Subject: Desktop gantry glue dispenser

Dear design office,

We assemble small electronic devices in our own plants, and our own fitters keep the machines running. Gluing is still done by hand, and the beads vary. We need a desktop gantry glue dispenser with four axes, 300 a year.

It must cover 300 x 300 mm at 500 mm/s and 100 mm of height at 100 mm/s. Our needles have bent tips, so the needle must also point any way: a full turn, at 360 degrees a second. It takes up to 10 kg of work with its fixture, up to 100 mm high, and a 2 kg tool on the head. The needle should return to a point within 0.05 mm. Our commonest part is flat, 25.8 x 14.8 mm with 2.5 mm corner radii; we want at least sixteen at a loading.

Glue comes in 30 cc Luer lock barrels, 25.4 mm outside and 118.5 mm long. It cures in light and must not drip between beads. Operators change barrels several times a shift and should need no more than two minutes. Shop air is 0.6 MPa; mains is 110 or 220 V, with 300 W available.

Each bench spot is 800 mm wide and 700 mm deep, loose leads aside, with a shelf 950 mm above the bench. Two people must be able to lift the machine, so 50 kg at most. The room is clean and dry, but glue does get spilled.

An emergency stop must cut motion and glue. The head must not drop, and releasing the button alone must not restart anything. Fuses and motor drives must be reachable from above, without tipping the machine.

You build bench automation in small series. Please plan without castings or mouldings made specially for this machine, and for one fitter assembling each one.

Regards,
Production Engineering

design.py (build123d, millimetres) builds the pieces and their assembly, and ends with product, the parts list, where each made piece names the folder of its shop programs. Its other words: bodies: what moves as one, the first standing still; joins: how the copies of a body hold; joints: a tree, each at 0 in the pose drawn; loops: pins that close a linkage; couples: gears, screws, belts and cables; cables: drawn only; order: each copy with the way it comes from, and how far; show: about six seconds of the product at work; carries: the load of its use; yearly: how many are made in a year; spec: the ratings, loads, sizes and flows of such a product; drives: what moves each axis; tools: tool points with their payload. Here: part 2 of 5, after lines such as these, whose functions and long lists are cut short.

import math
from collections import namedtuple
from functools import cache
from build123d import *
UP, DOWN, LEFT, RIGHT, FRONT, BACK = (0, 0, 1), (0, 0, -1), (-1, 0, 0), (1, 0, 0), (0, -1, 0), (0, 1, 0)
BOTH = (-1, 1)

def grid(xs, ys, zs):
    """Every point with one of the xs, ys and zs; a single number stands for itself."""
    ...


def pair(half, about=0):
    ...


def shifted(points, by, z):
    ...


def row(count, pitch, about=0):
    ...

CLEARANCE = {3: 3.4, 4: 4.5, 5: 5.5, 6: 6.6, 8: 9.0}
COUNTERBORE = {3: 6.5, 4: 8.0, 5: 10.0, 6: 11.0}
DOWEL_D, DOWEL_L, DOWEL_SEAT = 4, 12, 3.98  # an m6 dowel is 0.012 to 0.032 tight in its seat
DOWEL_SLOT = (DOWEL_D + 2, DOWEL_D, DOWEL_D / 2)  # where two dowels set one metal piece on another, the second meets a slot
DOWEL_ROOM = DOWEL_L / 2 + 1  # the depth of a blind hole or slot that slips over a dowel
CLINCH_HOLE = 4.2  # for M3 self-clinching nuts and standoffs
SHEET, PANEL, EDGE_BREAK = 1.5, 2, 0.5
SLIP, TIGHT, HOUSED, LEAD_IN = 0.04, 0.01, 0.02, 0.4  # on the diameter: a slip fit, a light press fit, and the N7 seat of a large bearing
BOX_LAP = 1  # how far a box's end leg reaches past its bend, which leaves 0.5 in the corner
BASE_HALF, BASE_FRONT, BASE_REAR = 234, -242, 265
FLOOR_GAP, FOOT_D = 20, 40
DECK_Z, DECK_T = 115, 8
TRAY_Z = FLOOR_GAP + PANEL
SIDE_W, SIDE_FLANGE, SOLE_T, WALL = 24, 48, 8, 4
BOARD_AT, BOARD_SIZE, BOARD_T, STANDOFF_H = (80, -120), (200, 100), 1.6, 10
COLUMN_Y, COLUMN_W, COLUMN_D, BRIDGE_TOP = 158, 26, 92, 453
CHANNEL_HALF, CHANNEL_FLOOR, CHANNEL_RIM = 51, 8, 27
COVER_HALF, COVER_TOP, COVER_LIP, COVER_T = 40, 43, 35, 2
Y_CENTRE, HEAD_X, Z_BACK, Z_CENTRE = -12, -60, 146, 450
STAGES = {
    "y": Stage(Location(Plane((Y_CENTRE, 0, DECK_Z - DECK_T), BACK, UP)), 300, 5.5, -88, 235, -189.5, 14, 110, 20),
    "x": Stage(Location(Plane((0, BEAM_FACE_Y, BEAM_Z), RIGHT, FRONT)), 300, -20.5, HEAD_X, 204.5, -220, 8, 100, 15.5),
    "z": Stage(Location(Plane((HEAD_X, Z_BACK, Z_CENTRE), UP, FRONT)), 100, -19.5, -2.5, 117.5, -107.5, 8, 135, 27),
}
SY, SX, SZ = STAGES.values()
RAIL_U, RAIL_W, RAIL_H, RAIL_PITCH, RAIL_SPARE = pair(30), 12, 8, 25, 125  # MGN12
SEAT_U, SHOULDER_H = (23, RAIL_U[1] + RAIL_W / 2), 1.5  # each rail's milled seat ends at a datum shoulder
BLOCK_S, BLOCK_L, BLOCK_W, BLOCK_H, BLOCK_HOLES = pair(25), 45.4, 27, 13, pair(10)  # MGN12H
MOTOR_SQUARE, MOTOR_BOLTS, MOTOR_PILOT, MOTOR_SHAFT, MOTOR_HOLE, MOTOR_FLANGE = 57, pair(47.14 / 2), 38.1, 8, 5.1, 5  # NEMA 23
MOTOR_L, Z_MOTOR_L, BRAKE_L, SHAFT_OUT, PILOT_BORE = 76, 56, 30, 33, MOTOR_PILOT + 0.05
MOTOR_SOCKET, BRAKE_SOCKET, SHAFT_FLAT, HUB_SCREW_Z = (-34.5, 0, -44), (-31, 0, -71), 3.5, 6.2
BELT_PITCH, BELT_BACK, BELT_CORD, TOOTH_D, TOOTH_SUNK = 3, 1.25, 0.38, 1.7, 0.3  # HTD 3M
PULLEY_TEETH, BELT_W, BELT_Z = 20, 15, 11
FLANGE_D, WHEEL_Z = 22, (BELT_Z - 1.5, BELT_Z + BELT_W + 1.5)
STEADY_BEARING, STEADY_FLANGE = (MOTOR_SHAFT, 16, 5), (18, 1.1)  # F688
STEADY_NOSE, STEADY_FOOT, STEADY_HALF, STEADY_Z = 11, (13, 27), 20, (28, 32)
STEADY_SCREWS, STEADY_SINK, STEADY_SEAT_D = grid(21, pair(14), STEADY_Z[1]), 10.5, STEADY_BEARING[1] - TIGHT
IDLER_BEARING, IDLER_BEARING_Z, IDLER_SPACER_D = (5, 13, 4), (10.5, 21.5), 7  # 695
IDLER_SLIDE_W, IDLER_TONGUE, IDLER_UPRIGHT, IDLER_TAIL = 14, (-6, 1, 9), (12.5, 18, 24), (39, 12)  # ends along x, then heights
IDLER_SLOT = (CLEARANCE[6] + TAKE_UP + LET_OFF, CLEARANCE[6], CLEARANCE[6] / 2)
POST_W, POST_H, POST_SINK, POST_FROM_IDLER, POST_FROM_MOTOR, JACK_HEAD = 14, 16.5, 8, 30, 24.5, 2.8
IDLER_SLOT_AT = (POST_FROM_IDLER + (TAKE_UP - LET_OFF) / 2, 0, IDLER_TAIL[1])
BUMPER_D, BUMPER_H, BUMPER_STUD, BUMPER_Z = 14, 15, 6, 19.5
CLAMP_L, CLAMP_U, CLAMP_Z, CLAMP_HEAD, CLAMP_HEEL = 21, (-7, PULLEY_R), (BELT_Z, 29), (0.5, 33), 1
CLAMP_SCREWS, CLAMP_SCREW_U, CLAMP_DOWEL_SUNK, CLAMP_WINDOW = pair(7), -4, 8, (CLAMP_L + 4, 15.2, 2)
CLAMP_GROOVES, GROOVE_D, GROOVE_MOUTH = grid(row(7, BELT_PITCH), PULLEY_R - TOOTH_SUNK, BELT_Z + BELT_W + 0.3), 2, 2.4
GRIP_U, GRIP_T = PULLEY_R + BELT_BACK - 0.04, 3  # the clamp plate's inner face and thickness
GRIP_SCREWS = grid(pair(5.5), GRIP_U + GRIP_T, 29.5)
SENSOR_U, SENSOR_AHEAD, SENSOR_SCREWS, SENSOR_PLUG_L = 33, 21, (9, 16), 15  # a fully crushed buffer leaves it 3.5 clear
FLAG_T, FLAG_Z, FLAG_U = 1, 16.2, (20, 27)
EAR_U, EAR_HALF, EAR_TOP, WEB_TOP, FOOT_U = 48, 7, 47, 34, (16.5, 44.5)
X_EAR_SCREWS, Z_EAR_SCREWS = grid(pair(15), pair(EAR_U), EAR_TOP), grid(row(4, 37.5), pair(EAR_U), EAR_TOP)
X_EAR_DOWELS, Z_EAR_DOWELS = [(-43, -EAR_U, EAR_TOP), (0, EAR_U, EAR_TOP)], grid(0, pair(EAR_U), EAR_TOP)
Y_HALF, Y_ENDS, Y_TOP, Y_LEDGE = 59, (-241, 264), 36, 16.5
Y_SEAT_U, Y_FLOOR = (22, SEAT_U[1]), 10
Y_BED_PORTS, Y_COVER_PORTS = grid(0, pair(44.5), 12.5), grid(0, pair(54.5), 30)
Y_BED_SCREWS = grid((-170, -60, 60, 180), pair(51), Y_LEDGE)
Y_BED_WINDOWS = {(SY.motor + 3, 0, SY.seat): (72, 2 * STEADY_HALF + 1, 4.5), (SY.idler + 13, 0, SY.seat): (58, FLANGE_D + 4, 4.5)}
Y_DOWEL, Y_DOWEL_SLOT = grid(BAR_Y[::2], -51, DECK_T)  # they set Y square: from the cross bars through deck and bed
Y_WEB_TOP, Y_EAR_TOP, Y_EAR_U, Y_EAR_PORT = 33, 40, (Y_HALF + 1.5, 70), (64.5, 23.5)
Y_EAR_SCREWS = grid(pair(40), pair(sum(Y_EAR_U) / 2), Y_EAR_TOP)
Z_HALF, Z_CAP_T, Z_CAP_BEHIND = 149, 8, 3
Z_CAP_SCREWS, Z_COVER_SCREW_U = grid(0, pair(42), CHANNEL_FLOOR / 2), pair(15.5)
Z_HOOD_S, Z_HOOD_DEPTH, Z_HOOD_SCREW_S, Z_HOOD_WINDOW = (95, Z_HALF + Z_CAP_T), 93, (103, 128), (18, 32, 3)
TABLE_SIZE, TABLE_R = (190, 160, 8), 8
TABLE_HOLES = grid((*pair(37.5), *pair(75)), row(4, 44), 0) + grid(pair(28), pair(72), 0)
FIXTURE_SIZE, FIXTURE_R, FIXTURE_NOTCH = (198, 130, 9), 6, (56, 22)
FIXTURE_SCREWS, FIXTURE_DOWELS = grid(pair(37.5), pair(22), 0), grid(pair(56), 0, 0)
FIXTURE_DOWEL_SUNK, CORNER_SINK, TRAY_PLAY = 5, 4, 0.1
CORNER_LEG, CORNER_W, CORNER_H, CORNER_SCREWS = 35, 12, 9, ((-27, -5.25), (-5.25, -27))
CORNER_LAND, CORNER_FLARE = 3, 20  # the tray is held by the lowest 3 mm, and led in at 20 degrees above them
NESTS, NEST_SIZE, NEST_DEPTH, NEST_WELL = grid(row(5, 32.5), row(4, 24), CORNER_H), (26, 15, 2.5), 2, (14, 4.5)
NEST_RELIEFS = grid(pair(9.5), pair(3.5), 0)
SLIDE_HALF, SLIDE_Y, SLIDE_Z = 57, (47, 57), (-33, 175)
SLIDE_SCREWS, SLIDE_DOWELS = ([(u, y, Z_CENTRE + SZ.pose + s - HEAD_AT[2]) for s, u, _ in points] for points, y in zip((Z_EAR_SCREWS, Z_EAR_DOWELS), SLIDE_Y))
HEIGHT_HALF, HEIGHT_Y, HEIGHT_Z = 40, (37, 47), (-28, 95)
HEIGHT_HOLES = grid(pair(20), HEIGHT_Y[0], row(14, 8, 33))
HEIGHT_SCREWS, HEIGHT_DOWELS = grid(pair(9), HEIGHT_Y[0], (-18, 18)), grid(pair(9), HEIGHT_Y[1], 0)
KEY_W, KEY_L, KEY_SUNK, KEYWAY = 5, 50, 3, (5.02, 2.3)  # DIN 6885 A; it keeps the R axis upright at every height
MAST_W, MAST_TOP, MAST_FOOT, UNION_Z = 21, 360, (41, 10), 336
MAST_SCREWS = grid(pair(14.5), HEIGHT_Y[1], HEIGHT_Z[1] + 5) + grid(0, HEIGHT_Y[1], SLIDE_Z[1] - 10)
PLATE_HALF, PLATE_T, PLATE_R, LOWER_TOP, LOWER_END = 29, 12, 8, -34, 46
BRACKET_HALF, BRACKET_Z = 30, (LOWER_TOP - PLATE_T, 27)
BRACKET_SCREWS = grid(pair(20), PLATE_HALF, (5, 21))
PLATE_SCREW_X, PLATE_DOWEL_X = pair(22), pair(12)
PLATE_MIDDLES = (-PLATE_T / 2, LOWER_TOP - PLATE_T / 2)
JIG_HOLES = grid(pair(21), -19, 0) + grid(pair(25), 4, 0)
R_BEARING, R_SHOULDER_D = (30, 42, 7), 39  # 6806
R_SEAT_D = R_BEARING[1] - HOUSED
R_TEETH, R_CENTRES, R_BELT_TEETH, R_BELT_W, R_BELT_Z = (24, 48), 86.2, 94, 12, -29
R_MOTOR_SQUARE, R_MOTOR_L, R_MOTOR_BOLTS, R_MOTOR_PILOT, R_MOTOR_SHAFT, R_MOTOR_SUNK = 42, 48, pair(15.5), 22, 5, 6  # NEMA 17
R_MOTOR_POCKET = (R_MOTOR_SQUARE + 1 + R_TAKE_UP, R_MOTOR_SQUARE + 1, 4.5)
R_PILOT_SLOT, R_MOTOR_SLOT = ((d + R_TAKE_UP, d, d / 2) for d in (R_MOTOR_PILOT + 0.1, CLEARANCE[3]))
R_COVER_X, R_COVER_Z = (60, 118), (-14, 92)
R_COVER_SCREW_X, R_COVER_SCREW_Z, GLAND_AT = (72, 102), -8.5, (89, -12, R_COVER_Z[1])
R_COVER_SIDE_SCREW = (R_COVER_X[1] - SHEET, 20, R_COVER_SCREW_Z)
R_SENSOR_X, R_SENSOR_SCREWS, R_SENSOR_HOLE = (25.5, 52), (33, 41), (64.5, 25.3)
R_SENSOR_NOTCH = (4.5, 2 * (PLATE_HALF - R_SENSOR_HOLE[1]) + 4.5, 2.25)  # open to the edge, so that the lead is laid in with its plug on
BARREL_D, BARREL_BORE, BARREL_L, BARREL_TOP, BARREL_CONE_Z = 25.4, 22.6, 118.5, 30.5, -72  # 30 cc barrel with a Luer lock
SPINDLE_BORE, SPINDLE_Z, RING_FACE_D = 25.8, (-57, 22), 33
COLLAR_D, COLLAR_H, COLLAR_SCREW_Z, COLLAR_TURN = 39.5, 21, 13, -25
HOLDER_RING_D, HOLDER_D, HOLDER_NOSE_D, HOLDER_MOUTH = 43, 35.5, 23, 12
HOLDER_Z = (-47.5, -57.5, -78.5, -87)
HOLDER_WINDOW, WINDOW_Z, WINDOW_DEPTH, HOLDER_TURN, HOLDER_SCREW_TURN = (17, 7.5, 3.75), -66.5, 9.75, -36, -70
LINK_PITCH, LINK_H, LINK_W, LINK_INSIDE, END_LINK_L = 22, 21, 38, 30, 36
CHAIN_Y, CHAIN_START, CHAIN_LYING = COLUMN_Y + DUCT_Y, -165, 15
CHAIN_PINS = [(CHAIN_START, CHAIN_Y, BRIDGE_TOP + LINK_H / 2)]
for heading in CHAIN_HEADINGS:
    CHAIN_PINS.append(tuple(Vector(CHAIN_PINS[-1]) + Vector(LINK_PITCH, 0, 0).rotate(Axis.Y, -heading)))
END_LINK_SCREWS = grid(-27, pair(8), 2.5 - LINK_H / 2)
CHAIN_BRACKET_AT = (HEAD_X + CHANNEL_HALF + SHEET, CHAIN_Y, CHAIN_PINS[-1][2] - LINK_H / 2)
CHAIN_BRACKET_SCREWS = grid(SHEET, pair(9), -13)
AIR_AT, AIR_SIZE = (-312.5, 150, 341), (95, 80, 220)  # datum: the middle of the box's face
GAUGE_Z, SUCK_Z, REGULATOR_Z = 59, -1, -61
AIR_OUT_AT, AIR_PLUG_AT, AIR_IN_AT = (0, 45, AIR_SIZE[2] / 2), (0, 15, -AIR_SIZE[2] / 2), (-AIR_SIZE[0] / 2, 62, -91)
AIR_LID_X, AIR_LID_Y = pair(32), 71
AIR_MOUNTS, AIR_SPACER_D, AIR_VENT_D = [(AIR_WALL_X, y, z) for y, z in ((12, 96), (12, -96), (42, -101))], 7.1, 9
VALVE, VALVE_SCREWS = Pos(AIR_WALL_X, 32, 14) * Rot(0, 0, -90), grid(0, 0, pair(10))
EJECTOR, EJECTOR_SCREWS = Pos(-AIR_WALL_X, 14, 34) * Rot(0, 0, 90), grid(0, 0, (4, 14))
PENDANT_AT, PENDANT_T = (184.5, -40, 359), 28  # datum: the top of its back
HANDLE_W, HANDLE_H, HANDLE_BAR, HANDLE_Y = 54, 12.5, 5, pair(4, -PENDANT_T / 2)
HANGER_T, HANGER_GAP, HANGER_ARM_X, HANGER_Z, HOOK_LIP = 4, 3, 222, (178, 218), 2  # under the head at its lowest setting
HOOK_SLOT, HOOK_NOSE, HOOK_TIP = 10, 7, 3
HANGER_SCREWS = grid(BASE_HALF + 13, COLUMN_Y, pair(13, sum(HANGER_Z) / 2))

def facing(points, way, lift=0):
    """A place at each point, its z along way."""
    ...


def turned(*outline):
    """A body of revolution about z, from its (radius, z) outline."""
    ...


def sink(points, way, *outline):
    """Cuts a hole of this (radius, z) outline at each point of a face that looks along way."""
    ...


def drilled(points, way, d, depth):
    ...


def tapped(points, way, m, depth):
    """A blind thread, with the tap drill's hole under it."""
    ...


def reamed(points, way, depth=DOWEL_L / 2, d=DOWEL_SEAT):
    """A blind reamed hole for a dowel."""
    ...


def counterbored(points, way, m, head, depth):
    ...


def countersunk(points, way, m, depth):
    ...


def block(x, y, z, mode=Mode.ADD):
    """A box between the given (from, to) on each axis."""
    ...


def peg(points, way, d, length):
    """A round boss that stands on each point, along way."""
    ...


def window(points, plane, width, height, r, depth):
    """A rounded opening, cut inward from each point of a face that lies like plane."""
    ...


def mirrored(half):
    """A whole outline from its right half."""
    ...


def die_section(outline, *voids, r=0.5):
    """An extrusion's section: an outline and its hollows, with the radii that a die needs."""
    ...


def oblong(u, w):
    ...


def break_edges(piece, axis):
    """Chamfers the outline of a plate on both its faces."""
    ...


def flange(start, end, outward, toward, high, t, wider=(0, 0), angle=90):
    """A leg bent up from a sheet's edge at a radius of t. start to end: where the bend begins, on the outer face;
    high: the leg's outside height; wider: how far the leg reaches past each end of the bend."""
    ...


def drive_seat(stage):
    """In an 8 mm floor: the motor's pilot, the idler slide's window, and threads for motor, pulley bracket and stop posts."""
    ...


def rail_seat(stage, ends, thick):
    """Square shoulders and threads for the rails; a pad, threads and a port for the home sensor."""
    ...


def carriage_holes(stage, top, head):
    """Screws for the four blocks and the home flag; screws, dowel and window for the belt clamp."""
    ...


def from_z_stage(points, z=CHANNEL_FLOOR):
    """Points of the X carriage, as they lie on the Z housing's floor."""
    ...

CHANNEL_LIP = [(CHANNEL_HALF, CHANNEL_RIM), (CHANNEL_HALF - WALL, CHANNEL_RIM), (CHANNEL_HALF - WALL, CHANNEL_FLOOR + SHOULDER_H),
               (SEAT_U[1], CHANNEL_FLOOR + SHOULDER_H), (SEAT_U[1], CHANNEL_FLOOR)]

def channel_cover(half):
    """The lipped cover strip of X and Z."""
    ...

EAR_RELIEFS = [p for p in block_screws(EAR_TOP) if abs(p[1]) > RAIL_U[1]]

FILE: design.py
def eared_carriage(stage):
    """The section of X and Z: two feet on the blocks, two ears that pass the cover's edges."""
    foot, neck = stage.seat + BLOCK_H, CHANNEL_RIM + 1
    (inner, outer), ear = FOOT_U, pair(EAR_HALF, EAR_U)
    half = [(inner, CLAMP_Z[1]), (inner, foot), (outer, foot), (outer, neck), (ear[1], neck), (ear[1], EAR_TOP), (ear[0], EAR_TOP), (ear[0], WEB_TOP)]
    extrude(Plane.YZ * die_section(mirrored(half)), stage.carriage / 2, both=True)
    drilled(EAR_RELIEFS, UP, COUNTERBORE[3], EAR_TOP - WEB_TOP)
    carriage_holes(stage, WEB_TOP, 4)


@cache
def make_x_carriage():
    with BuildPart() as carriage:
        eared_carriage(SX)
        tapped(X_EAR_SCREWS, UP, 5, 10)
        reamed(X_EAR_DOWELS, UP)
    return carriage.part


@cache
def make_z_carriage():
    with BuildPart() as carriage:
        eared_carriage(SZ)
        tapped(Z_EAR_SCREWS, UP, 5, 10)
        reamed(Z_EAR_DOWELS, UP)
    return carriage.part


@cache
def make_y_carriage():
    """It dips under the cover's edges and rises again to the table."""
    foot, low, neck = SY.seat + BLOCK_H, Y_LEDGE + 1.5, 25
    (inner, outer), ear = FOOT_U, Y_EAR_U
    half = [(inner, CLAMP_Z[1]), (inner, foot), (outer, foot), (outer, low), (ear[1] - 3, low), (ear[1], low + 3), (ear[1], Y_EAR_TOP), (ear[0], Y_EAR_TOP),
            (ear[0], neck), (outer + 5, neck), (outer + 5, Y_WEB_TOP)]
    with BuildPart() as carriage:
        extrude(Plane.YZ * die_section(mirrored(half), r=0.8), SY.carriage / 2, both=True)
        drilled(grid(SY.carriage / 2, pair(Y_EAR_PORT[0]), Y_EAR_PORT[1]), RIGHT, 5.2, SY.carriage)
        carriage_holes(SY, Y_WEB_TOP, 3)
        tapped(Y_EAR_SCREWS, UP, 4, 10)
    return carriage.part


@cache
def make_belt_clamp():
    """Lies between the strands with seven teeth in its grooves, and carries a buffer at each end"""
    ends, (low, seat), (head, top), face = pair(CLAMP_L / 2), CLAMP_Z, CLAMP_HEAD, CLAMP_U[1]
    with BuildPart() as clamp:
        with BuildSketch(Plane.YZ):
            Polygon((CLAMP_U[0], low), (face, low), (face, top - CLAMP_HEEL), (GRIP_U, top - CLAMP_HEEL), (GRIP_U, top), (head, top), (head, seat), (CLAMP_U[0], seat), align=None)
        extrude(amount=CLAMP_L / 2, both=True)
        with BuildSketch(Plane.XY.offset(low)), Locations(*shifted(CLAMP_GROOVES, (0, 0), 0)):
            Circle(GROOVE_D / 2)
            Polygon((0, TOOTH_SUNK - GROOVE_MOUTH / 2), (GROOVE_MOUTH / 2, TOOTH_SUNK), (-GROOVE_MOUTH / 2, TOOTH_SUNK), align=None)
        extrude(amount=CLAMP_GROOVES[0][2] - low, mode=Mode.SUBTRACT)
        with Locations(*CLAMP_GROOVES):
            Sphere(GROOVE_D / 2, mode=Mode.SUBTRACT)
        tapped([(s, face, z) for s, _, z in GRIP_SCREWS], BACK, 3, 6.5)
        tapped(grid(CLAMP_SCREWS, CLAMP_SCREW_U, seat), UP, 3, 6.8)
        reamed([(0, CLAMP_SCREW_U, seat)], UP, CLAMP_DOWEL_SUNK)
        for s, way in zip(ends, (LEFT, RIGHT)):
            tapped([(s, 0, BUMPER_Z)], way, 4, BUMPER_STUD + 1.1)
    return clamp.part


@cache
def make_clamp_plate():
    """Pivots on the clamp's heel, so that its two screws squeeze the belt into the grooves"""
    with BuildPart() as plate:
        block(pair(CLAMP_L / 2), (GRIP_U, GRIP_U + GRIP_T), (CLAMP_Z[0], CLAMP_HEAD[1]))
        fillet(plate.edges().filter_by(Axis.Y), 1)
        drilled(GRIP_SCREWS, BACK, CLEARANCE[3], GRIP_T)
    return plate.part


@cache
def make_pulley_bracket():
    """Reaches over the pulley and carries the shaft's end. It centres on the shaft before its screws are tightened"""
    (toe, heel), (under, top), seat = STEADY_FOOT, STEADY_Z, STEADY_SEAT_D / 2
    with BuildPart() as bracket:
        with BuildSketch(Plane.XY.offset(CHANNEL_FLOOR)) as outline:
            Polygon((-STEADY_NOSE, -seat), (toe, -STEADY_HALF), (heel, -STEADY_HALF), (heel, STEADY_HALF), (toe, STEADY_HALF), (-STEADY_NOSE, seat), align=None)
            fillet(outline.vertices(), 4)
        extrude(amount=top - CHANNEL_FLOOR)
        block((-STEADY_NOSE, toe), pair(STEADY_HALF), (CHANNEL_FLOOR, under), Mode.SUBTRACT)
        sink([(0, 0, top)], UP, (seat + LEAD_IN, 0), (seat, -LEAD_IN), (seat, under - top), (0, under - top))
        counterbored(STEADY_SCREWS, UP, 4, STEADY_SINK, top - CHANNEL_FLOOR)
    return bracket.part


@cache
def make_idler_slide():
    """Carries the idler's axle. A jack screw in its upright pushes it off the stop post, whose screw then clamps its tail"""
    (nose, low, deck), (front, back, top), (end, tail) = IDLER_TONGUE, IDLER_UPRIGHT, IDLER_TAIL
    inside = [(back, CHANNEL_FLOOR), (back, tail), (front, deck)]
    with BuildPart() as slide:
        with BuildSketch(Plane.XZ) as outline:
            Polygon((nose, low), (back, low), inside[0], (end, CHANNEL_FLOOR), (end, tail), inside[1], (back, top), (front, top), inside[2], (nose, deck), align=None)
            fillet([outline.vertices().sort_by_distance(corner)[0] for corner in inside], 2.1)
        extrude(amount=IDLER_SLIDE_W / 2, both=True)
        drilled([(0, 0, deck)], UP, 5, deck - low)
        drilled([(back, 0, BUMPER_Z)], RIGHT, 4, back - front)
        window([IDLER_SLOT_AT], Plane.XY, *IDLER_SLOT, tail - CHANNEL_FLOOR)
    return slide.part


@cache
def make_stop_post():
    """End stop: clamped down by an M6 screw, it bears 900 N from a buffer"""
    with BuildPart() as post:
        block(pair(POST_W / 2), pair(POST_W / 2), (0, POST_H))
        counterbored([(0, 0, POST_H)], UP, 6, POST_SINK, POST_H)
    return post.part


@cache
def make_home_flag():
    """On the carriage's end; its blade enters the sensor's slot"""
    root, high = SENSOR_U + FLAG_T / 2 - 2 * FLAG_T, pair(2.9, FLAG_Z)
    with BuildPart() as flag:
        block((0, FLAG_T), (FLAG_U[0] - 3.5, root), high)
        flange((0, root, high[0]), (0, root, high[1]), BACK, RIGHT, SENSOR_AHEAD + 1, FLAG_T)
        drilled(grid(0, FLAG_U, FLAG_Z), LEFT, CLEARANCE[3], FLAG_T)
    return flag.part


# ================================================================ Y housing, table and fixture
@cache
def make_y_bed():
    half = [(Y_HALF, DECK_T), (Y_HALF, Y_LEDGE), (Y_SEAT_U[1], Y_LEDGE), (Y_SEAT_U[1], SY.seat), (Y_SEAT_U[0], SY.seat), (Y_SEAT_U[0] - 3.5, Y_FLOOR)]
    with BuildPart() as bed:
        extrude(Plane.YZ.offset(Y_ENDS[0]) * die_section(mirrored(half)), Y_ENDS[1] - Y_ENDS[0])
        rail_seat(SY, Y_ENDS, SY.seat - DECK_T)
        for at, size in Y_BED_WINDOWS.items():
            window([at], Plane.XY, *size, SY.seat - DECK_T)
        drilled([(*Y_DOWEL[:2], Y_LEDGE)], UP, DOWEL_D, Y_LEDGE - DECK_T)
        window([(*Y_DOWEL_SLOT[:2], Y_LEDGE)], Plane.XY, *DOWEL_SLOT, Y_LEDGE - DECK_T)
        countersunk(Y_BED_SCREWS, UP, 5, Y_LEDGE - DECK_T)
        for s, way in zip(Y_ENDS, (LEFT, RIGHT)):
            tapped([(s, u, w) for _, u, w in Y_BED_PORTS], way, 4, 10)
    return bed.part


@cache
def make_y_cover():
    half = [(Y_HALF, Y_TOP), (Y_HALF, Y_TOP - 10), (50.5, Y_TOP - 10), (50.5, Y_TOP - PANEL)]
    with BuildPart() as cover:
        extrude(Plane.YZ.offset(Y_ENDS[0]) * die_section(mirrored(half), r=1), Y_ENDS[1] - Y_ENDS[0], dir=RIGHT)
        for s, way in zip(Y_ENDS, (LEFT, RIGHT)):
            tapped([(s, u, w) for _, u, w in Y_COVER_PORTS], way, 4, 10)
    return cover.part


@cache
def make_y_end_plate():
    with BuildPart() as plate:
        block((0, PANEL), pair(Y_HALF), (DECK_T, Y_TOP))
        fillet(plate.edges().filter_by(Axis.X), 1)
        drilled(Y_BED_PORTS + Y_COVER_PORTS, LEFT, CLEARANCE[4], PANEL)
    return plate.part


TABLE_SCREWS = [(u, s, TABLE_SIZE[2]) for s, u, _ in Y_EAR_SCREWS]
CORNERS = [Pos(x, y, FIXTURE_SIZE[2]) * Rot(0, 0, turn) for (x, y, _), turn in zip(grid(pair(FIXTURE_SIZE[0] / 2), pair(FIXTURE_SIZE[1] / 2), 0), (180, 90, -90, 0))]
CORNER_SPOTS = [tuple((at * Pos(p)).position) for at in CORNERS for p in CORNER_SCREWS]


@cache
def make_table():
    with BuildPart() as table:
        with BuildSketch():
            RectangleRounded(*TABLE_SIZE[:2], TABLE_R)
        extrude(amount=TABLE_SIZE[2])
        break_edges(table, Axis.Z)
        drilled(TABLE_HOLES, DOWN, 4, TABLE_SIZE[2])
        reamed(shifted(FIXTURE_DOWELS, (0, 0), TABLE_SIZE[2]), UP, FIXTURE_DOWEL_SUNK)
        counterbored(TABLE_SCREWS, UP, 4, 4.5, TABLE_SIZE[2])
    return table.part


@cache
def make_fixture_base():
    """A finger notch in each edge lets the tray be lifted out."""
    long, deep, thick = FIXTURE_SIZE
    with BuildPart() as base:
        with BuildSketch():
            RectangleRounded(long, deep, FIXTURE_R)
            with Locations(*grid(0, pair(deep / 2), 0)):
                RectangleRounded(FIXTURE_NOTCH[0], 2 * FIXTURE_NOTCH[1], 20, mode=Mode.SUBTRACT)
            with Locations(*grid(pair(long / 2), 0, 0)):
                RectangleRounded(2 * CORNER_W + 6, 30, 10, mode=Mode.SUBTRACT)
        extrude(amount=thick)
        countersunk(shifted(FIXTURE_SCREWS, (0, 0), thick), UP, 4, thick)
        drilled(FIXTURE_DOWELS, DOWN, DOWEL_D, thick)
        drilled(CORNER_SPOTS, UP, 3, thick)
    return base.part


@cache
def make_fixture_corner():
    """Locates the tray, and is set against it within its screws' play; the origin is the fixture's corner."""
    with BuildPart() as corner:
        with BuildSketch() as outline:
            Polygon((0, 0), (-CORNER_LEG, 0), (-CORNER_LEG, -CORNER_W), (-CORNER_W, -CORNER_W), (-CORNER_W, -CORNER_LEG), (0, -CORNER_LEG), align=None)
            fillet(outline.vertices().sort_by_distance((0, 0))[:2], FIXTURE_R)
            fillet(outline.vertices().filter_by(lambda v: min(v.X, v.Y) < 1 - CORNER_LEG), 3)
        extrude(amount=CORNER_H)
        chamfer(corner.faces().sort_by(Axis.Z)[-1].edges(), EDGE_BREAK)
        with BuildSketch(Plane.XY.offset(CORNER_LAND)) as nest, Locations((-CORNER_W, -CORNER_W)):
            RectangleRounded(CORNER_LEG, CORNER_LEG, FIXTURE_R, align=Align.MAX)
        extrude(nest.sketch, CORNER_H, taper=-CORNER_FLARE, mode=Mode.SUBTRACT)
        counterbored([(*p, CORNER_H) for p in CORNER_SCREWS], UP, 3, CORNER_SINK, CORNER_H)
    return corner.part


@cache
def make_nest_tray():
    """Loose tray with twenty nests."""
    with BuildPart() as tray:
        with BuildSketch():
            RectangleRounded(*(v - 2 * CORNER_W - TRAY_PLAY for v in FIXTURE_SIZE[:2]), FIXTURE_R + 1)
        extrude(amount=CORNER_H)
        break_edges(tray, Axis.Z)
        window(NESTS, Plane.XY, *NEST_SIZE, NEST_DEPTH)
        drilled(NESTS, UP, *NEST_WELL)
        drilled([p for nest in NESTS for p in shifted(NEST_RELIEFS, nest, CORNER_H)], UP, 2.8, CORNER_H)
    return tray.part


# ================================================================ Z housing
@cache
def make_z_housing():
    with BuildPart() as housing:
        extrude(Plane.YZ * die_section(mirrored([(CHANNEL_HALF, 0), *CHANNEL_LIP])), Z_HALF, both=True)
        drive_seat(SZ)
        rail_seat(SZ, pair(Z_HALF), CHANNEL_FLOOR)
        countersunk(from_z_stage(X_EAR_SCREWS), UP, 5, CHANNEL_FLOOR)
        drilled(from_z_stage(X_EAR_DOWELS[:1], 0), DOWN, DOWEL_D, CHANNEL_FLOOR + SHOULDER_H)
        window(from_z_stage(X_EAR_DOWELS[1:]), Plane.XY, *DOWEL_SLOT, CHANNEL_FLOOR)
        for side in BOTH:
            tapped([(side * Z_HALF, u, w) for _, u, w in Z_CAP_SCREWS], (side, 0, 0), 4, 10)
            tapped(grid(Z_HOOD_SCREW_S, side * CHANNEL_HALF, CHANNEL_FLOOR / 2), (0, side, 0), 3, 7.5)
    return housing.part


@cache
def make_z_cap():
    """Closes an end of the Z housing; its tongue carries the cover."""
    shoulder, tongue, top = COVER_LIP - 4, COVER_HALF - 3.5, COVER_TOP - COVER_T
    with BuildPart() as cap:
        with BuildSketch(Plane.YZ) as outline:
            Polygon(*mirrored([(CHANNEL_HALF, -Z_CAP_BEHIND), (CHANNEL_HALF, shoulder), (tongue, shoulder), (tongue, top)]), align=None)
            fillet(outline.vertices(), 3.5)
        extrude(amount=Z_CAP_T)
        counterbored([(Z_CAP_T, u, w) for _, u, w in Z_CAP_SCREWS], RIGHT, 4, 4.5, Z_CAP_T)
        tapped(grid(Z_CAP_T / 2, Z_COVER_SCREW_U, top), UP, 4, 8)
    return cap.part


Z_COVER_SCREWS = grid(pair(Z_HALF + Z_CAP_T / 2), Z_COVER_SCREW_U, COVER_TOP)


@cache
def make_z_cover():
    with BuildPart() as cover:
        channel_cover(Z_HALF + Z_CAP_T)
        drilled(Z_COVER_SCREWS, UP, CLEARANCE[4], COVER_T)
    return cover.part


@cache
def make_z_hood():
    """Hood over the Z motor and brake, open below; the drag chain ends at its right wall"""
    (low, top), half, back = Z_HOOD_S, CHANNEL_HALF - SHEET, -Z_HOOD_DEPTH
    root, wall = top - 2 * SHEET, -CHANNEL_HALF - SHEET
    shelf, middle = CHAIN_BRACKET_AT[2] - Z_CENTRE, Z_BACK - CHAIN_Y
    with BuildPart() as hood:
        block((low, root), pair(half), (back, back + SHEET))
        for side in BOTH:
            flange((low, side * half, back), (root, side * half, back), (0, side, 0), UP, Z_HOOD_DEPTH + CHANNEL_FLOOR, SHEET, (0, 2 * SHEET))
            drilled(grid(Z_HOOD_SCREW_S, -side * wall, CHANNEL_FLOOR / 2), (0, side, 0), CLEARANCE[3], SHEET)
        flange((root, -half, back), (root, half, back), RIGHT, UP, Z_HOOD_DEPTH - Z_CAP_BEHIND - 0.5, SHEET, pair(0, BOX_LAP))
        window([(shelf + LINK_H / 2, wall, middle)], Plane.XZ, *Z_HOOD_WINDOW, SHEET)
        drilled([(shelf + z, wall, middle + y) for _, y, z in CHAIN_BRACKET_SCREWS], FRONT, CLINCH_HOLE, SHEET)
        window(grid((low + root) / 2, row(8, 9), back + SHEET), Plane.XY, 36, 4, 2, SHEET)
    return hood.part


CHAIN_HEAD_SCREWS = [(CHAIN_PINS[-1][0] + x - CHAIN_BRACKET_AT[0], y, 0) for x, y, _ in END_LINK_SCREWS]


@cache
def make_chain_bracket():
    with BuildPart() as bracket:
        block((2 * SHEET, 26), pair(LINK_W / 2), (-SHEET, 0))
        flange((2 * SHEET, -LINK_W / 2, 0), (2 * SHEET, LINK_W / 2, 0), LEFT, DOWN, 20, SHEET)
        drilled(CHAIN_BRACKET_SCREWS, RIGHT, CLEARANCE[3], SHEET)
        drilled(CHAIN_HEAD_SCREWS, UP, CLINCH_HOLE, SHEET)
    return bracket.part


# ================================================================ head
def upright_plate(half, y, z, r):
    """A plate that stands across the head, with round corners."""
    with BuildSketch(Plane.XZ.offset(-y[1])) as outline:
        with Locations((0, sum(z) / 2)):
            RectangleRounded(2 * half, z[1] - z[0], r)
    extrude(outline.sketch, y[1] - y[0])


@cache
def make_slide_plate():
    thick = SLIDE_Y[1] - SLIDE_Y[0]
    with BuildPart() as plate:
        upright_plate(SLIDE_HALF, SLIDE_Y, SLIDE_Z, 5)
        break_edges(plate, Axis.Y)
        counterbored(SLIDE_SCREWS, FRONT, 5, 5.5, thick)
        drilled([(x, SLIDE_Y[0], z) for x, _, z in HEIGHT_SCREWS], FRONT, 5, thick)
        reamed(HEIGHT_DOWELS, FRONT)
        reamed(SLIDE_DOWELS[:1], BACK, DOWEL_ROOM, DOWEL_D)
        window(SLIDE_DOWELS[1:], Plane((0, 0, 0), RIGHT, BACK), *DOWEL_SLOT, DOWEL_ROOM)
        counterbored([(x, SLIDE_Y[1], z) for x, _, z in MAST_SCREWS], BACK, 3, 5, thick)
    return plate.part

@cache
def make_height_plate():
    """Two columns of threads set the head's height in steps of 8."""
    thick = HEIGHT_Y[1] - HEIGHT_Y[0]
    with BuildPart() as plate:
        upright_plate(HEIGHT_HALF, HEIGHT_Y, HEIGHT_Z, PLATE_R)
        break_edges(plate, Axis.Y)
        drilled(HEIGHT_HOLES, FRONT, 4, thick)
        counterbored(HEIGHT_SCREWS, FRONT, 5, 5.5, thick)
        drilled(HEIGHT_DOWELS[:1], BACK, DOWEL_D, thick)
        window(HEIGHT_DOWELS[1:], Plane((0, 0, 0), RIGHT, BACK), *DOWEL_SLOT, thick)
        window([(0, HEIGHT_Y[0], 0)], Plane.XZ, KEY_W, KEY_L, KEY_W / 2, KEY_SUNK)
    return plate.part


@cache
def make_mast():
    foot, shoulder = HEIGHT_Z[1], HEIGHT_Z[1] + MAST_FOOT[1]
    with BuildPart() as mast:
        with BuildSketch(Plane.XZ.offset(-HEIGHT_Y[1])) as outline:
            Polygon(*mirrored([(MAST_FOOT[0] / 2, foot), (MAST_FOOT[0] / 2, shoulder), (MAST_W / 2, shoulder), (MAST_W / 2, MAST_TOP)]), align=None)
            fillet(outline.vertices().filter_by(lambda v: v.Y > MAST_TOP - 1 or abs(v.X) > MAST_W / 2 + 1), 1)
            fillet(outline.vertices().filter_by(lambda v: abs(v.X) < MAST_W / 2 + 1 and v.Y < shoulder + 1), 3.5)
        extrude(amount=HEIGHT_Y[1] - HEIGHT_Y[0])
        tapped(MAST_SCREWS, BACK, 3, 6)
        counterbored([(0, HEIGHT_Y[1], UNION_Z)], BACK, 3, 4, HEIGHT_Y[1] - HEIGHT_Y[0])
    return mast.part


@cache
def make_head_bracket():
    thick = HEIGHT_Y[0] - PLATE_HALF
    with BuildPart() as bracket:
        upright_plate(BRACKET_HALF, (PLATE_HALF, HEIGHT_Y[0]), BRACKET_Z, 6)
        break_edges(bracket, Axis.Y)
        drilled(BRACKET_SCREWS, FRONT, CLEARANCE[4], thick)
        block(pair(KEYWAY[0] / 2), (HEIGHT_Y[0] - KEYWAY[1], HEIGHT_Y[0]), BRACKET_Z, Mode.SUBTRACT)
        counterbored(grid(PLATE_SCREW_X, HEIGHT_Y[0], PLATE_MIDDLES), BACK, 4, 4.5, thick)
        drilled(grid(PLATE_DOWEL_X[0], HEIGHT_Y[0], PLATE_MIDDLES), BACK, DOWEL_D, thick)
        window(grid(PLATE_DOWEL_X[1], HEIGHT_Y[0], PLATE_MIDDLES), Plane((0, 0, 0), RIGHT, BACK), *DOWEL_SLOT, thick)
    return bracket.part


def bearing_plate(plate, top, end, end_r, mouth, way):
    """A plate with a shouldered 6806 seat that opens toward way, screwed and dowelled by its back edge."""
    with BuildSketch(Plane.XY.offset(top)) as outline:
        Polygon(*oblong((-PLATE_HALF, end), pair(PLATE_HALF)), align=None)
        fillet(outline.vertices().sort_by_distance((-PLATE_HALF, -PLATE_HALF, top))[0], PLATE_R)
        fillet(outline.vertices().sort_by_distance((end, -PLATE_HALF, top))[0], end_r)
    extrude(outline.sketch, -PLATE_T)
    break_edges(plate, Axis.Z)
    seat, wide = R_SEAT_D / 2, R_BEARING[2]
    sink([(0, 0, mouth)], way, (seat + LEAD_IN, 0), (seat, -LEAD_IN), (seat, -wide), (R_SHOULDER_D / 2, -wide), (R_SHOULDER_D / 2, -PLATE_T), (0, -PLATE_T))
    drilled(shifted(JIG_HOLES, (0, 0), top), UP, 3.2, PLATE_T)
    tapped(grid(PLATE_SCREW_X, PLATE_HALF, top - PLATE_T / 2), BACK, 4, 10)
    reamed(grid(PLATE_DOWEL_X, PLATE_HALF, top - PLATE_T / 2), BACK)


R_MOTOR_SCREWS = grid([R_CENTRES + k for k in R_MOTOR_BOLTS], R_MOTOR_BOLTS, -PLATE_T)


@cache
def make_upper_plate():
    with BuildPart() as plate:
        bearing_plate(plate, 0, R_COVER_SIDE_SCREW[0], 2, 0, UP)
        window([(R_CENTRES, 0, 0)], Plane.XY, *R_MOTOR_POCKET, R_MOTOR_SUNK)
        window([(R_CENTRES, 0, 0)], Plane.XY, *R_PILOT_SLOT, PLATE_T)
        window(shifted(R_MOTOR_SCREWS, (0, 0), 0), Plane.XY, *R_MOTOR_SLOT, PLATE_T)
        window([(R_SENSOR_HOLE[0], PLATE_HALF, 0)], Plane.XY, *R_SENSOR_NOTCH, PLATE_T)
        tapped([R_COVER_SIDE_SCREW], RIGHT, 3, 5.5)
        for side in BOTH:
            tapped(grid(R_COVER_SCREW_X, side * PLATE_HALF, R_COVER_SCREW_Z), (0, side, 0), 3, 5.5)
    return plate.part


@cache
def make_lower_plate():
    with BuildPart() as plate:
        bearing_plate(plate, LOWER_TOP, LOWER_END, PLATE_R, LOWER_TOP - PLATE_T, DOWN)
        tapped(grid(R_SENSOR_SCREWS, 0, LOWER_TOP - PLATE_T), DOWN, 3, 7)
    return plate.part


def around(turn, r, z):
    """A point at radius r, and the way out through it."""
    way = (math.cos(math.radians(turn)), math.sin(math.radians(turn)), 0)
    return [(r * way[0], r * way[1], z)], way


@cache
def make_spindle():
    """Hollow shaft for the barrel. Both spigots are a slip fit; the length between them carries bearings and pulley."""
    (low, top), bore, seat, ring = SPINDLE_Z, SPINDLE_BORE / 2, (R_BEARING[0] + TIGHT) / 2, RING_FACE_D / 2
    spigot, shoulder = (R_BEARING[0] - SLIP) / 2, LOWER_TOP - PLATE_T
    with BuildPart() as spindle:
        add(turned((bore, low), (spigot - 0.4, low), (spigot, low + 0.4), (spigot, HOLDER_Z[0]), (ring, HOLDER_Z[0]), (ring, shoulder), (seat, shoulder),
                   (seat, 0), (spigot, 0.5), (spigot, top - 0.4), (spigot - 0.4, top), (bore + 0.4, top), (bore, top - 0.4)))
        for turn in (0, 180):
            drilled(*around(turn, seat, COLLAR_SCREW_Z), CLEARANCE[4], 4)
    return spindle.part


@cache
def make_collar():
    """Backs the upper bearing's inner ring; its two soft-tipped screws reach through the spindle to the barrel."""
    r, bore, ring = COLLAR_D / 2, R_BEARING[0] / 2, RING_FACE_D / 2
    with BuildPart() as collar:
        add(turned((bore + 0.4, 0), (ring, 0), (ring, 1), (r - 0.5, 1), (r, 1.5), (r, COLLAR_H - 0.5), (r - 0.5, COLLAR_H), (bore, COLLAR_H), (bore, 0.4)))
        for turn, z in ((0, COLLAR_SCREW_Z), (180, COLLAR_SCREW_Z), (90, 7)):
            drilled(*around(turn, r, z), 4, r - bore + 1)
    return collar.part


HOLDER_SCREW_Z = sum(HOLDER_Z[:2]) / 2


@cache
def make_holder():
    """Windowed cup in whose cone the barrel centres."""
    top, step, waist, nose = HOLDER_Z
    ring, r, seat, bore, mouth = HOLDER_RING_D / 2, HOLDER_D / 2, R_BEARING[0] / 2, SPINDLE_BORE / 2, HOLDER_MOUTH / 2
    cone = BARREL_CONE_Z + bore - BARREL_D / 2
    with BuildPart() as holder:
        add(turned((seat + 0.4, top), (ring - 0.5, top), (ring, top - 0.5), (ring, step), (r, step), (r, waist), (HOLDER_NOSE_D / 2, nose), (mouth, nose),
                   (mouth, cone - bore + mouth), (bore, cone), (bore, step), (seat, step), (seat, top - 0.4)))
        for turn in range(0, 360, 90):
            points, way = around(turn, r, WINDOW_Z)
            window(points, Plane((0, 0, 0), UP, way), *HOLDER_WINDOW, WINDOW_DEPTH)
        drilled(*around(HOLDER_SCREW_TURN, ring, HOLDER_SCREW_Z), 4, ring - seat + 1)
        drilled(*around(-HOLDER_TURN, ring, HOLDER_SCREW_Z), 3, ring - seat + 1)
    return holder.part


@cache
def make_r_cover():
    (left, right), (low, top), face = R_COVER_X, R_COVER_Z, -PLATE_HALF - SHEET
    x, root, deep = (left + 2 * SHEET, right - 2 * SHEET), top - 2 * SHEET, 2 * PLATE_HALF + SHEET - 0.3
    with BuildPart() as cover:
        block(x, (face, -PLATE_HALF), (low, root))
        block((left, x[0]), (face, -PLATE_HALF), (low, -1.2))
        flange((x[0], face, 0.3), (x[0], face, root), LEFT, BACK, deep, SHEET, (0, 2 * SHEET))
        flange((x[1], face, low), (x[1], face, root), RIGHT, BACK, deep, SHEET, (0, 2 * SHEET))
        flange((x[0], face, top - 2 * SHEET), (x[1], face, top - 2 * SHEET), UP, BACK, deep, SHEET, pair(0, BOX_LAP))
        drilled(grid(R_COVER_SCREW_X, face, R_COVER_SCREW_Z), FRONT, CLEARANCE[3], SHEET)
        drilled([R_COVER_SIDE_SCREW], LEFT, CLEARANCE[3], SHEET)
        drilled([GLAND_AT], UP, 16.3, SHEET)
    return cover.part


@cache
def make_r_cover_back():
    with BuildPart() as back:
        block(R_COVER_X, (PLATE_HALF, PLATE_HALF + SHEET), R_COVER_Z)
        fillet(back.edges().filter_by(Axis.Y), 1)
        drilled(grid(R_COVER_SCREW_X, PLATE_HALF, R_COVER_SCREW_Z), FRONT, CLEARANCE[3], SHEET)
        window(grid(sum(R_COVER_X) / 2, PLATE_HALF, row(5, 8, 28)), Plane.XZ, 36, 3.5, 2, SHEET)
    return back.part


# ================================================================ air box and pendant hanger
AIR_COLUMN_X = -BASE_HALF - COLUMN_W - AIR_AT[0]
AIR_UNIT_SCREWS = [unit * Pos(0, SHEET, 0) * at for unit, holes in ((VALVE, VALVE_SCREWS), (EJECTOR, EJECTOR_SCREWS)) for at in facing(holes, BACK)]


@cache
def make_air_box():
    """Carries every air part, and is plumbed through its open back. The screws that hang it are driven through its vents."""
    wide, deep, high = AIR_SIZE
    x, z = wide / 2 - 2 * SHEET, high / 2 - 2 * SHEET
    with BuildPart() as box:
        block(pair(x), (0, SHEET), pair(z))
        for side in BOTH:
            flange((side * x, 0, -z), (side * x, 0, z), (side, 0, 0), BACK, deep - 0.3, SHEET, pair(0, 2 * SHEET))
            flange((-x, 0, side * z), (x, 0, side * z), (0, 0, side), BACK, deep - 0.3, SHEET, pair(0, BOX_LAP))
            drilled(grid(AIR_LID_X, AIR_LID_Y, side * high / 2), (0, 0, side), CLEARANCE[3], SHEET)
        for height, d in ((GAUGE_Z, 41.5), (SUCK_Z, 14.4), (REGULATOR_Z, 30.5)):
            drilled([(0, 0, height)], FRONT, d, SHEET)
        drilled([AIR_OUT_AT], UP, 12.4, SHEET)
        drilled([AIR_PLUG_AT], DOWN, 12.4, SHEET)
        drilled([AIR_IN_AT], LEFT, 12.4, SHEET)
        drilled(AIR_MOUNTS, LEFT, AIR_SPACER_D, SHEET)
        drilled([(-x, y, z) for x, y, z in AIR_MOUNTS], RIGHT, AIR_VENT_D, SHEET)
        for at in AIR_UNIT_SCREWS:
            drilled([at.position], (math.copysign(1, at.position.X), 0, 0), CLEARANCE[3], SHEET)
    return box.part


@cache
def make_air_box_back():
    """A plain lid"""
    wide, deep, high = AIR_SIZE
    x, z = wide / 2 - 4, high / 2 - 3 * SHEET
    with BuildPart() as back:
        block(pair(wide / 2), (deep, deep + SHEET), pair(z))
        for side in BOTH:
            flange((-x, deep + SHEET, side * z), (x, deep + SHEET, side * z), (0, 0, side), FRONT, 17, SHEET)
            drilled(grid(AIR_LID_X, AIR_LID_Y, side * (high / 2 - SHEET)), (0, 0, side), CLINCH_HOLE, SHEET)
    return back.part


@cache
def make_hanger():
    """Arm on the right column whose hook holds the pendant clear of the head; in the pendant's axes"""
    t, seat, front, back = HANGER_T, HANDLE_H - HANDLE_BAR, HANGER_GAP, HANGER_GAP + HANGER_T
    arm, wall, root = HANGER_ARM_X - PENDANT_AT[0], COLUMN_Y - PENDANT_AT[1], 1.5 * t
    low, high = (z - PENDANT_AT[2] for z in HANGER_Z)
    slot, belly, lip = pair(HOOK_SLOT / 2, sum(HANDLE_Y) / 2), HOOK_LIP + 1, seat + HOOK_LIP
    tip, point = slot[0] - HOOK_NOSE, pair(HOOK_TIP / 2, (belly + lip) / 2)
    with BuildPart() as hanger:
        with BuildSketch(Plane.XZ.offset(-front)):
            Polygon((-20, low), (arm - 2 * t, low), (arm - 2 * t, high), (20, high + 20), (20, HANDLE_H), (root, HANDLE_H), (root, -20), (-20, high), align=None)
        extrude(amount=t, dir=BACK)
        flange((root, back, belly), (root, back, HANDLE_H), LEFT, FRONT, back - tip, t)
        with BuildSketch(Plane.YZ):
            Polygon((slot[1], HANDLE_H), (tip, HANDLE_H), (tip, point[1]), (slot[0] - 1, lip), (slot[0], lip), (slot[0], seat), (slot[1], seat), align=None)
            Polygon((tip, belly), (slot[0], belly), (tip, point[0]), align=None)
        extrude(amount=t, both=True, mode=Mode.SUBTRACT)
        flange((arm - 2 * t, front, low), (arm - 2 * t, front, high), RIGHT, BACK, wall - 2 * t - front, t)
        flange((arm - t, wall - 2 * t, low), (arm - t, wall - 2 * t, high), BACK, RIGHT, 38, t)
        drilled([tuple(Vector(p) - Vector(PENDANT_AT)) for p in HANGER_SCREWS], BACK, CLEARANCE[4], t)
    return hanger.part


# ================================================================ bought: fasteners
def hex_socket(z, across, depth):
    with BuildSketch(Plane.XY.offset(z)) as socket:
        RegularPolygon(across / 2, 6, major_radius=False)
    extrude(socket.sketch, -depth, mode=Mode.SUBTRACT)


def shank(m, length):
    tip = 0.12 * m
    return [(0, -length), (m / 2 - tip, -length), (m / 2, tip - length)]


@cache
def cap_screw(m, length):
    head, key = {3: (5.5, 2.5), 4: (7, 3), 5: (8.5, 4), 6: (10, 5)}[m]
    with BuildPart() as screw:
        add(turned(*shank(m, length), (m / 2, 0), (head / 2, 0), (head / 2, 0.9 * m), (head / 2 - 0.1 * m, m), (0, m)))
        hex_socket(m, key, 0.55 * m)
    return screw.part


@cache
def button_screw(m, length):
    r, high, key = 0.95 * m, 0.55 * m, {3: 2, 4: 2.5, 5: 3}[m]
    with BuildPart() as screw:
        add(turned(*shank(m, length), (m / 2, 0), (r, 0), (r, 0.15 * high), (0.9 * r, 0.4 * high), (0.68 * r, 0.76 * high), (0.42 * r, high), (0, high)))
        hex_socket(high, key, 0.65 * high)
    return screw.part


@cache
def flat_screw(m, length):
    with BuildPart() as screw:
        add(turned(*shank(m, length), (m / 2, -0.62 * m), (1.12 * m, 0), (0, 0)))
        hex_socket(0, {3: 2, 4: 2.5, 5: 3}[m], 0.4 * m)
    return screw.part


@cache
def make_jack_screw():
    with BuildPart() as screw:
        add(turned(*shank(4, 8), (2, 0), (0, 0)))
        with BuildSketch():
            RegularPolygon(3.5, 6, major_radius=False)
        extrude(amount=JACK_HEAD)
    return screw.part


@cache
def set_screw(m, length):
    with BuildPart() as screw:
        add(turned(*shank(m, length), (m / 2, 0), (0, 0)))
        hex_socket(0, m / 2, 0.4 * length)
    return screw.part


@cache
def nut(bore, across, high, sides=6):
    with BuildPart() as ring:
        with BuildSketch():
            RegularPolygon(across / 2, sides, major_radius=False)
            Circle(bore / 2, mode=Mode.SUBTRACT)
        extrude(amount=high)
    return ring.part


def revolved(*outline):
    with BuildPart() as piece:
        add(turned(*outline))
    return piece.part


@cache
def make_dowel(length=DOWEL_L):
    r = DOWEL_D / 2
    return revolved((0, 0), (r - 0.4, 0), (r, 0.4), (r, length - 0.4), (r - 0.4, length), (0, length))


@cache
def sleeve(bore, outside, high):
    return revolved((bore / 2, 0), (outside / 2, 0), (outside / 2, high), (bore / 2, high))


@cache
def make_key():
    with BuildPart() as key:
        with BuildSketch(Plane.XZ):
            SlotOverall(KEY_L, KEY_W, rotation=90)
        extrude(amount=KEY_W)
    return key.part


@cache
def make_standoff():
    return revolved((1.5, 0), (2.1, 0), (2.1, STANDOFF_H), (1.5, STANDOFF_H))


@cache
def make_clinch_nut():
    return revolved((1.5, -0.9), (CLINCH_HOLE / 2, -0.9), (CLINCH_HOLE / 2, 0), (3.15, 0), (3.15, 1.5), (1.5, 1.5))


@cache
def make_earth_stud():
    return revolved((0, 0), (2, 0), (2, 11.5), (1.55, 12), (0, 12))


LUG_T, LOCK_WASHER_T = 0.8, 0.5


@cache
def make_ring_lug():
    with BuildPart() as lug:
        peg([(0, 0, 0)], UP, 8.5, LUG_T)
        block((0, 9), pair(1.5), (0, LUG_T))
        peg([(8, 0, 2)], RIGHT, 4, 9)
        drilled([(0, 0, 0)], DOWN, 4.3, LUG_T)
    return lug.part


@cache
def make_foot():
    r = FOOT_D / 2
    return revolved((0, -TRAY_Z), (r - 3, -TRAY_Z), (r - 1.5, 1.5 - TRAY_Z), (r, -2), (r, 0), (4, 0), (4, SOLE_T - 0.6), (3.4, SOLE_T), (0, SOLE_T))


@cache
def edging(size, wall):
    """Grommet strip round a cable window; z = 0 is the wall's face"""
    w, h, r = size
    with BuildPart() as strip:
        for low, high, lip in ((-wall - 1, -wall, 1), (-wall, 0, 0), (0, 1, 1)):
            with BuildSketch(Plane.XY.offset(low)) as ring:
                RectangleRounded(w + 2 * lip, h + 2 * lip, r + lip)
                RectangleRounded(w - 2, h - 2, r - 1, mode=Mode.SUBTRACT)
            extrude(ring.sketch, high - low)
    return strip.part


@cache
def make_lock_washer():
    with BuildPart() as washer:
        with BuildSketch():
            Circle(4)
            Circle(2.15, mode=Mode.SUBTRACT)
            with PolarLocations(4, 11):
                Rectangle(2, 0.7, mode=Mode.SUBTRACT)
        extrude(amount=LOCK_WASHER_T)
    return washer.part


# ================================================================ bought: motion
@cache
def inner_ring(bore, outside, wide):
    r = bore / 2 + min(0.163 * (outside - bore), 1.6)
    return revolved((bore / 2, 0), (r, 0), (r, wide), (bore / 2, wide))


@cache
def outer_ring(bore, outside, wide):
    """With its seals, which lie a little under the faces."""
    r, land = bore / 2 + min(0.163 * (outside - bore), 1.6) + 0.05, outside / 2 - min(0.15 * (outside - bore), 1.6)
    return revolved((r, 0.3), (land, 0.3), (land, 0), (outside / 2, 0), (outside / 2, wide), (land, wide), (land, wide - 0.3), (r, wide - 0.3))


@cache
def make_flanged_ring():
    (_, outside, wide), (d, thick) = STEADY_BEARING, STEADY_FLANGE
    with BuildPart() as ring:
        add(outer_ring(*STEADY_BEARING))
        add(Pos(0, 0, wide - thick) * sleeve(outside - 1, d, thick))
    return ring.part


def rail_outline(play):
    r = RAIL_W / 2 + play
    return mirrored([(r, -play), (r, 4.6 - play), (r - 0.9, 5.2 - play), (r - 0.9, 5.8 + play), (r, 6.4 + play), (r, RAIL_H + play)])


@cache
def rail(travel):
    with BuildPart() as bar:
        with BuildSketch(Plane.YZ):
            Polygon(*rail_outline(0), align=None)
        extrude(amount=(travel + RAIL_SPARE) / 2, both=True)
        sink(grid(row((travel + RAIL_SPARE) // RAIL_PITCH, RAIL_PITCH), 0, RAIL_H), UP, (3, 0), (3, -4.5), (1.75, -4.5), (1.75, -RAIL_H), (0, -RAIL_H))
    return bar.part


@cache
def make_rail_block():
    with BuildPart() as slider:
        block(pair(16.2), pair(BLOCK_W / 2), (3, BLOCK_H))
        block(pair(BLOCK_L / 2), pair(BLOCK_W / 2 - 0.4), (3, BLOCK_H - 0.5))
        with BuildSketch(Plane.YZ):
            Polygon(*rail_outline(0.03), align=None)
        extrude(amount=BLOCK_L, both=True, mode=Mode.SUBTRACT)
        drilled(grid(BLOCK_HOLES, BLOCK_HOLES, BLOCK_H), UP, 3, 3.8)
    return slider.part


def stepper_case(square, length, corner, pilot, shaft, bolts, hole):
    """Flange at z = 0: two end bells with the stator stack between them."""
    for z, size, cut in (((-9, 0), square, corner), ((10 - length, -9), square - 0.8, corner + 2), ((-length, 10 - length), square, corner)):
        with BuildSketch(Plane.XY.offset(z[0])) as outline:
            Rectangle(size, size)
            chamfer(outline.vertices(), cut)
        extrude(outline.sketch, z[1] - z[0])
    peg([(0, 0, 0)], UP, pilot, 1.6)
    drilled([(0, 0, -9)], UP, 0.62 * square + 0.6, length - 19)
    drilled([(0, 0, 1.6)], UP, shaft + 0.06, length + 1.6)
    drilled(grid(bolts, bolts, 0), UP, hole, 6)


def stepper_rotor(square, length, shaft, out, flat):
    peg([(0, 0, 1 - length)], UP, shaft, length - 1 + out)
    peg([(0, 0, 10.1 - length)], UP, 0.62 * square, length - 19.2)
    block((-shaft, -flat), pair(shaft), (3, min(out, 24)), Mode.SUBTRACT)


@cache
def motor(length):
    """Its flange has plain holes, and its corners are relieved behind them for the screws."""
    with BuildPart() as case:
        stepper_case(MOTOR_SQUARE, length, 3.5, MOTOR_PILOT, MOTOR_SHAFT, MOTOR_BOLTS, MOTOR_HOLE)
        window(grid(pair(MOTOR_SQUARE / 2), pair(MOTOR_SQUARE / 2), -MOTOR_FLANGE), Plane.XY, 20.5, 20.5, 5, length)
        block((MOTOR_SOCKET[0], -25), pair(9), pair(4.5, MOTOR_SOCKET[2]))
    return case.part


@cache
def make_rotor():
    with BuildPart() as rotor:
        stepper_rotor(MOTOR_SQUARE, MOTOR_L, MOTOR_SHAFT, SHAFT_OUT, SHAFT_FLAT)
    return rotor.part


@cache
def make_z_rotor():
    """Its tail carries the brake's disc."""
    with BuildPart() as rotor:
        stepper_rotor(MOTOR_SQUARE, Z_MOTOR_L, MOTOR_SHAFT, SHAFT_OUT, SHAFT_FLAT)
        peg([(0, 0, 1 - Z_MOTOR_L)], DOWN, MOTOR_SHAFT, 10)
        peg([(0, 0, -Z_MOTOR_L - 5)], DOWN, 42, 4)
    return rotor.part


@cache
def make_brake():
    with BuildPart() as brake:
        peg([(0, 0, -Z_MOTOR_L)], DOWN, MOTOR_SQUARE - 3, BRAKE_L)
        block((BRAKE_SOCKET[0], -20), pair(5), pair(4, BRAKE_SOCKET[2]))
        sink([(0, 0, -Z_MOTOR_L)], UP, (6, 0), (6, -4.8), (22, -4.8), (22, -9.2), (0, -9.2))
    return brake.part


R_MOTOR_SOCKET = (2.8, 13.7, -R_MOTOR_L - 5)


@cache
def make_r_motor():
    with BuildPart() as case:
        stepper_case(R_MOTOR_SQUARE, R_MOTOR_L, 3, R_MOTOR_PILOT, R_MOTOR_SHAFT, R_MOTOR_BOLTS, 3)
        block(pair(8, R_MOTOR_SOCKET[0]), pair(3.5, R_MOTOR_SOCKET[1]), (R_MOTOR_SOCKET[2], -R_MOTOR_L))
    return case.part


@cache
def make_r_rotor():
    with BuildPart() as rotor:
        stepper_rotor(R_MOTOR_SQUARE, R_MOTOR_L, R_MOTOR_SHAFT, 24, 2)
    return rotor.part


def tip_radius(teeth):
    return teeth * BELT_PITCH / math.tau - BELT_CORD


def toothed_wheel(teeth, low, high, flange_d, first=90):
    """A 3M pulley between two flanges; a groove lies at the angle first."""
    with BuildSketch(Plane.XY.offset(low)) as rim:
        Circle(tip_radius(teeth))
        with PolarLocations(tip_radius(teeth) - TOOTH_SUNK, teeth, first):
            Circle(TOOTH_D / 2 + 0.1, mode=Mode.SUBTRACT)
    extrude(rim.sketch, high - low)
    peg(grid(0, 0, (low, high - 1)), UP, flange_d, 1)


@cache
def make_pulley():
    with BuildPart() as pulley:
        toothed_wheel(PULLEY_TEETH, *WHEEL_Z, FLANGE_D)
        peg([(0, 0, WHEEL_Z[0])], DOWN, 16, WHEEL_Z[0] - 3)
        drilled([(0, 0, WHEEL_Z[1])], UP, MOTOR_SHAFT, WHEEL_Z[1])
        drilled([(-8, 0, HUB_SCREW_Z)], LEFT, 4, 6)
    return pulley.part


@cache
def make_idler():
    """Toothed like the motor's pulley, and bored for its two bearings."""
    (low, high), seat = WHEEL_Z, IDLER_BEARING[1]
    with BuildPart() as idler:
        toothed_wheel(PULLEY_TEETH, low, high, FLANGE_D)
        drilled([(0, 0, high)], UP, seat - 1, high - low)
        drilled([(0, 0, high)], UP, seat, high - IDLER_BEARING_Z[1])
        drilled([(0, 0, low)], DOWN, seat, IDLER_BEARING_Z[0] + IDLER_BEARING[2] - low)
    return idler.part


def belt_teeth(centres, teeth, count):
    """Where each tooth of an endless belt lies: the motor's pulley at the origin, the other wheel toward -x."""
    small, large = (n * BELT_PITCH / math.tau for n in teeth)
    lean = math.asin((large - small) / centres)
    run, wraps = centres * math.cos(lean), (small * (math.pi - 2 * lean), large * (math.pi + 2 * lean))
    spot = lambda x, r, a: Vector(x + (r - BELT_CORD - TOOTH_SUNK) * math.cos(a), (r - BELT_CORD - TOOTH_SUNK) * math.sin(a))
    top, points = math.pi / 2 - lean, []
    for k in range(count):
        s = k * (sum(wraps) + 2 * run) / count
        if s < wraps[0]:
            points.append(spot(0, small, top - s / small))
        elif (s := s - wraps[0]) < run:
            points.append(spot(0, small, -top) * (1 - s / run) + spot(-centres, large, -top) * (s / run))
        elif (s := s - run) < wraps[1]:
            points.append(spot(-centres, large, -top - s / large))
        else:
            points.append(spot(-centres, large, top) * (1 - (s - wraps[1]) / run) + spot(0, small, top) * ((s - wraps[1]) / run))
    return points


def belt_loop(centres, teeth, more):
    """The area inside a line that runs round both wheels, more outside their tips."""
    small, large = (tip_radius(n) + more for n in teeth)
    top = 90 - math.degrees(math.asin((large - small) / centres))
    with BuildSketch() as loop:
        with BuildLine():
            near, far = CenterArc((0, 0), small, -top, 2 * top), CenterArc((-centres, 0), large, top, 360 - 2 * top)
            Line(near @ 1, far @ 0)
            Line(far @ 1, near @ 0)
        make_face()
    return loop.sketch


def belt(centres, teeth, count, wide):
    back, inside = belt_loop(centres, teeth, BELT_BACK), belt_loop(centres, teeth, 0)
    with BuildPart() as band:
        with BuildSketch():
            add(back)
            add(inside, mode=Mode.SUBTRACT)
            with Locations(*belt_teeth(centres, teeth, count)):
                Circle(TOOTH_D / 2)
        extrude(amount=wide)
    return band.part


def belt_count(stage):
    return round(2 * (stage.motor - stage.idler) / BELT_PITCH) + PULLEY_TEETH


@cache
def stage_belt(key):
    stage = STAGES[key]
    return belt(stage.motor - stage.idler, (PULLEY_TEETH, PULLEY_TEETH), belt_count(stage), BELT_W)


@cache
def make_r_belt():
    return belt(R_CENTRES, R_TEETH, R_BELT_TEETH, R_BELT_W)


R_BELT_SPOTS = belt_teeth(R_CENTRES, R_TEETH, R_BELT_TEETH)
R_WHEEL_Z = (R_BELT_Z - 1.5, R_BELT_Z + R_BELT_W + 1.5)
R_SCREW_Z = sum(R_WHEEL_Z) / 2


def r_pulley(teeth, flange_d, bore, tooth, way):
    with BuildPart() as pulley:
        toothed_wheel(teeth, *R_WHEEL_Z, flange_d, math.degrees(math.atan2(tooth.Y, tooth.X)))
        drilled([(0, 0, R_WHEEL_Z[1])], UP, bore, R_BELT_W + 3)
        drilled([(way[0] * tip_radius(teeth), 0, R_SCREW_Z)], way, 4, tip_radius(teeth) - bore / 2 + 1.2)
    return pulley.part


@cache
def make_r_motor_pulley():
    return r_pulley(R_TEETH[0], 25, R_MOTOR_SHAFT, R_BELT_SPOTS[0], LEFT)


@cache
def make_spindle_pulley():
    return r_pulley(R_TEETH[1], 50, R_BEARING[0] + 3 * TIGHT, min(R_BELT_SPOTS, key=lambda p: p.X) + Vector(R_CENTRES, 0), RIGHT)


@cache
def make_bumper():
    r = BUMPER_D / 2
    return revolved(*shank(4, BUMPER_STUD), (2, 0), (r, 0), (r, BUMPER_H - 1), (r - 1, BUMPER_H), (0, BUMPER_H))


@cache
def make_home_sensor():
    with BuildPart() as sensor:
        block((-3.2, 19.5), pair(6), (0, 4))
        block(pair(5), pair(2.8), (-6, 0))
        block(pair(3.2), pair(6), (0, 18))
        block(pair(3.2), pair(2.5), (9, 18), Mode.SUBTRACT)
        drilled(grid(SENSOR_SCREWS, 0, 4), UP, 3.2, 4)
    return sensor.part
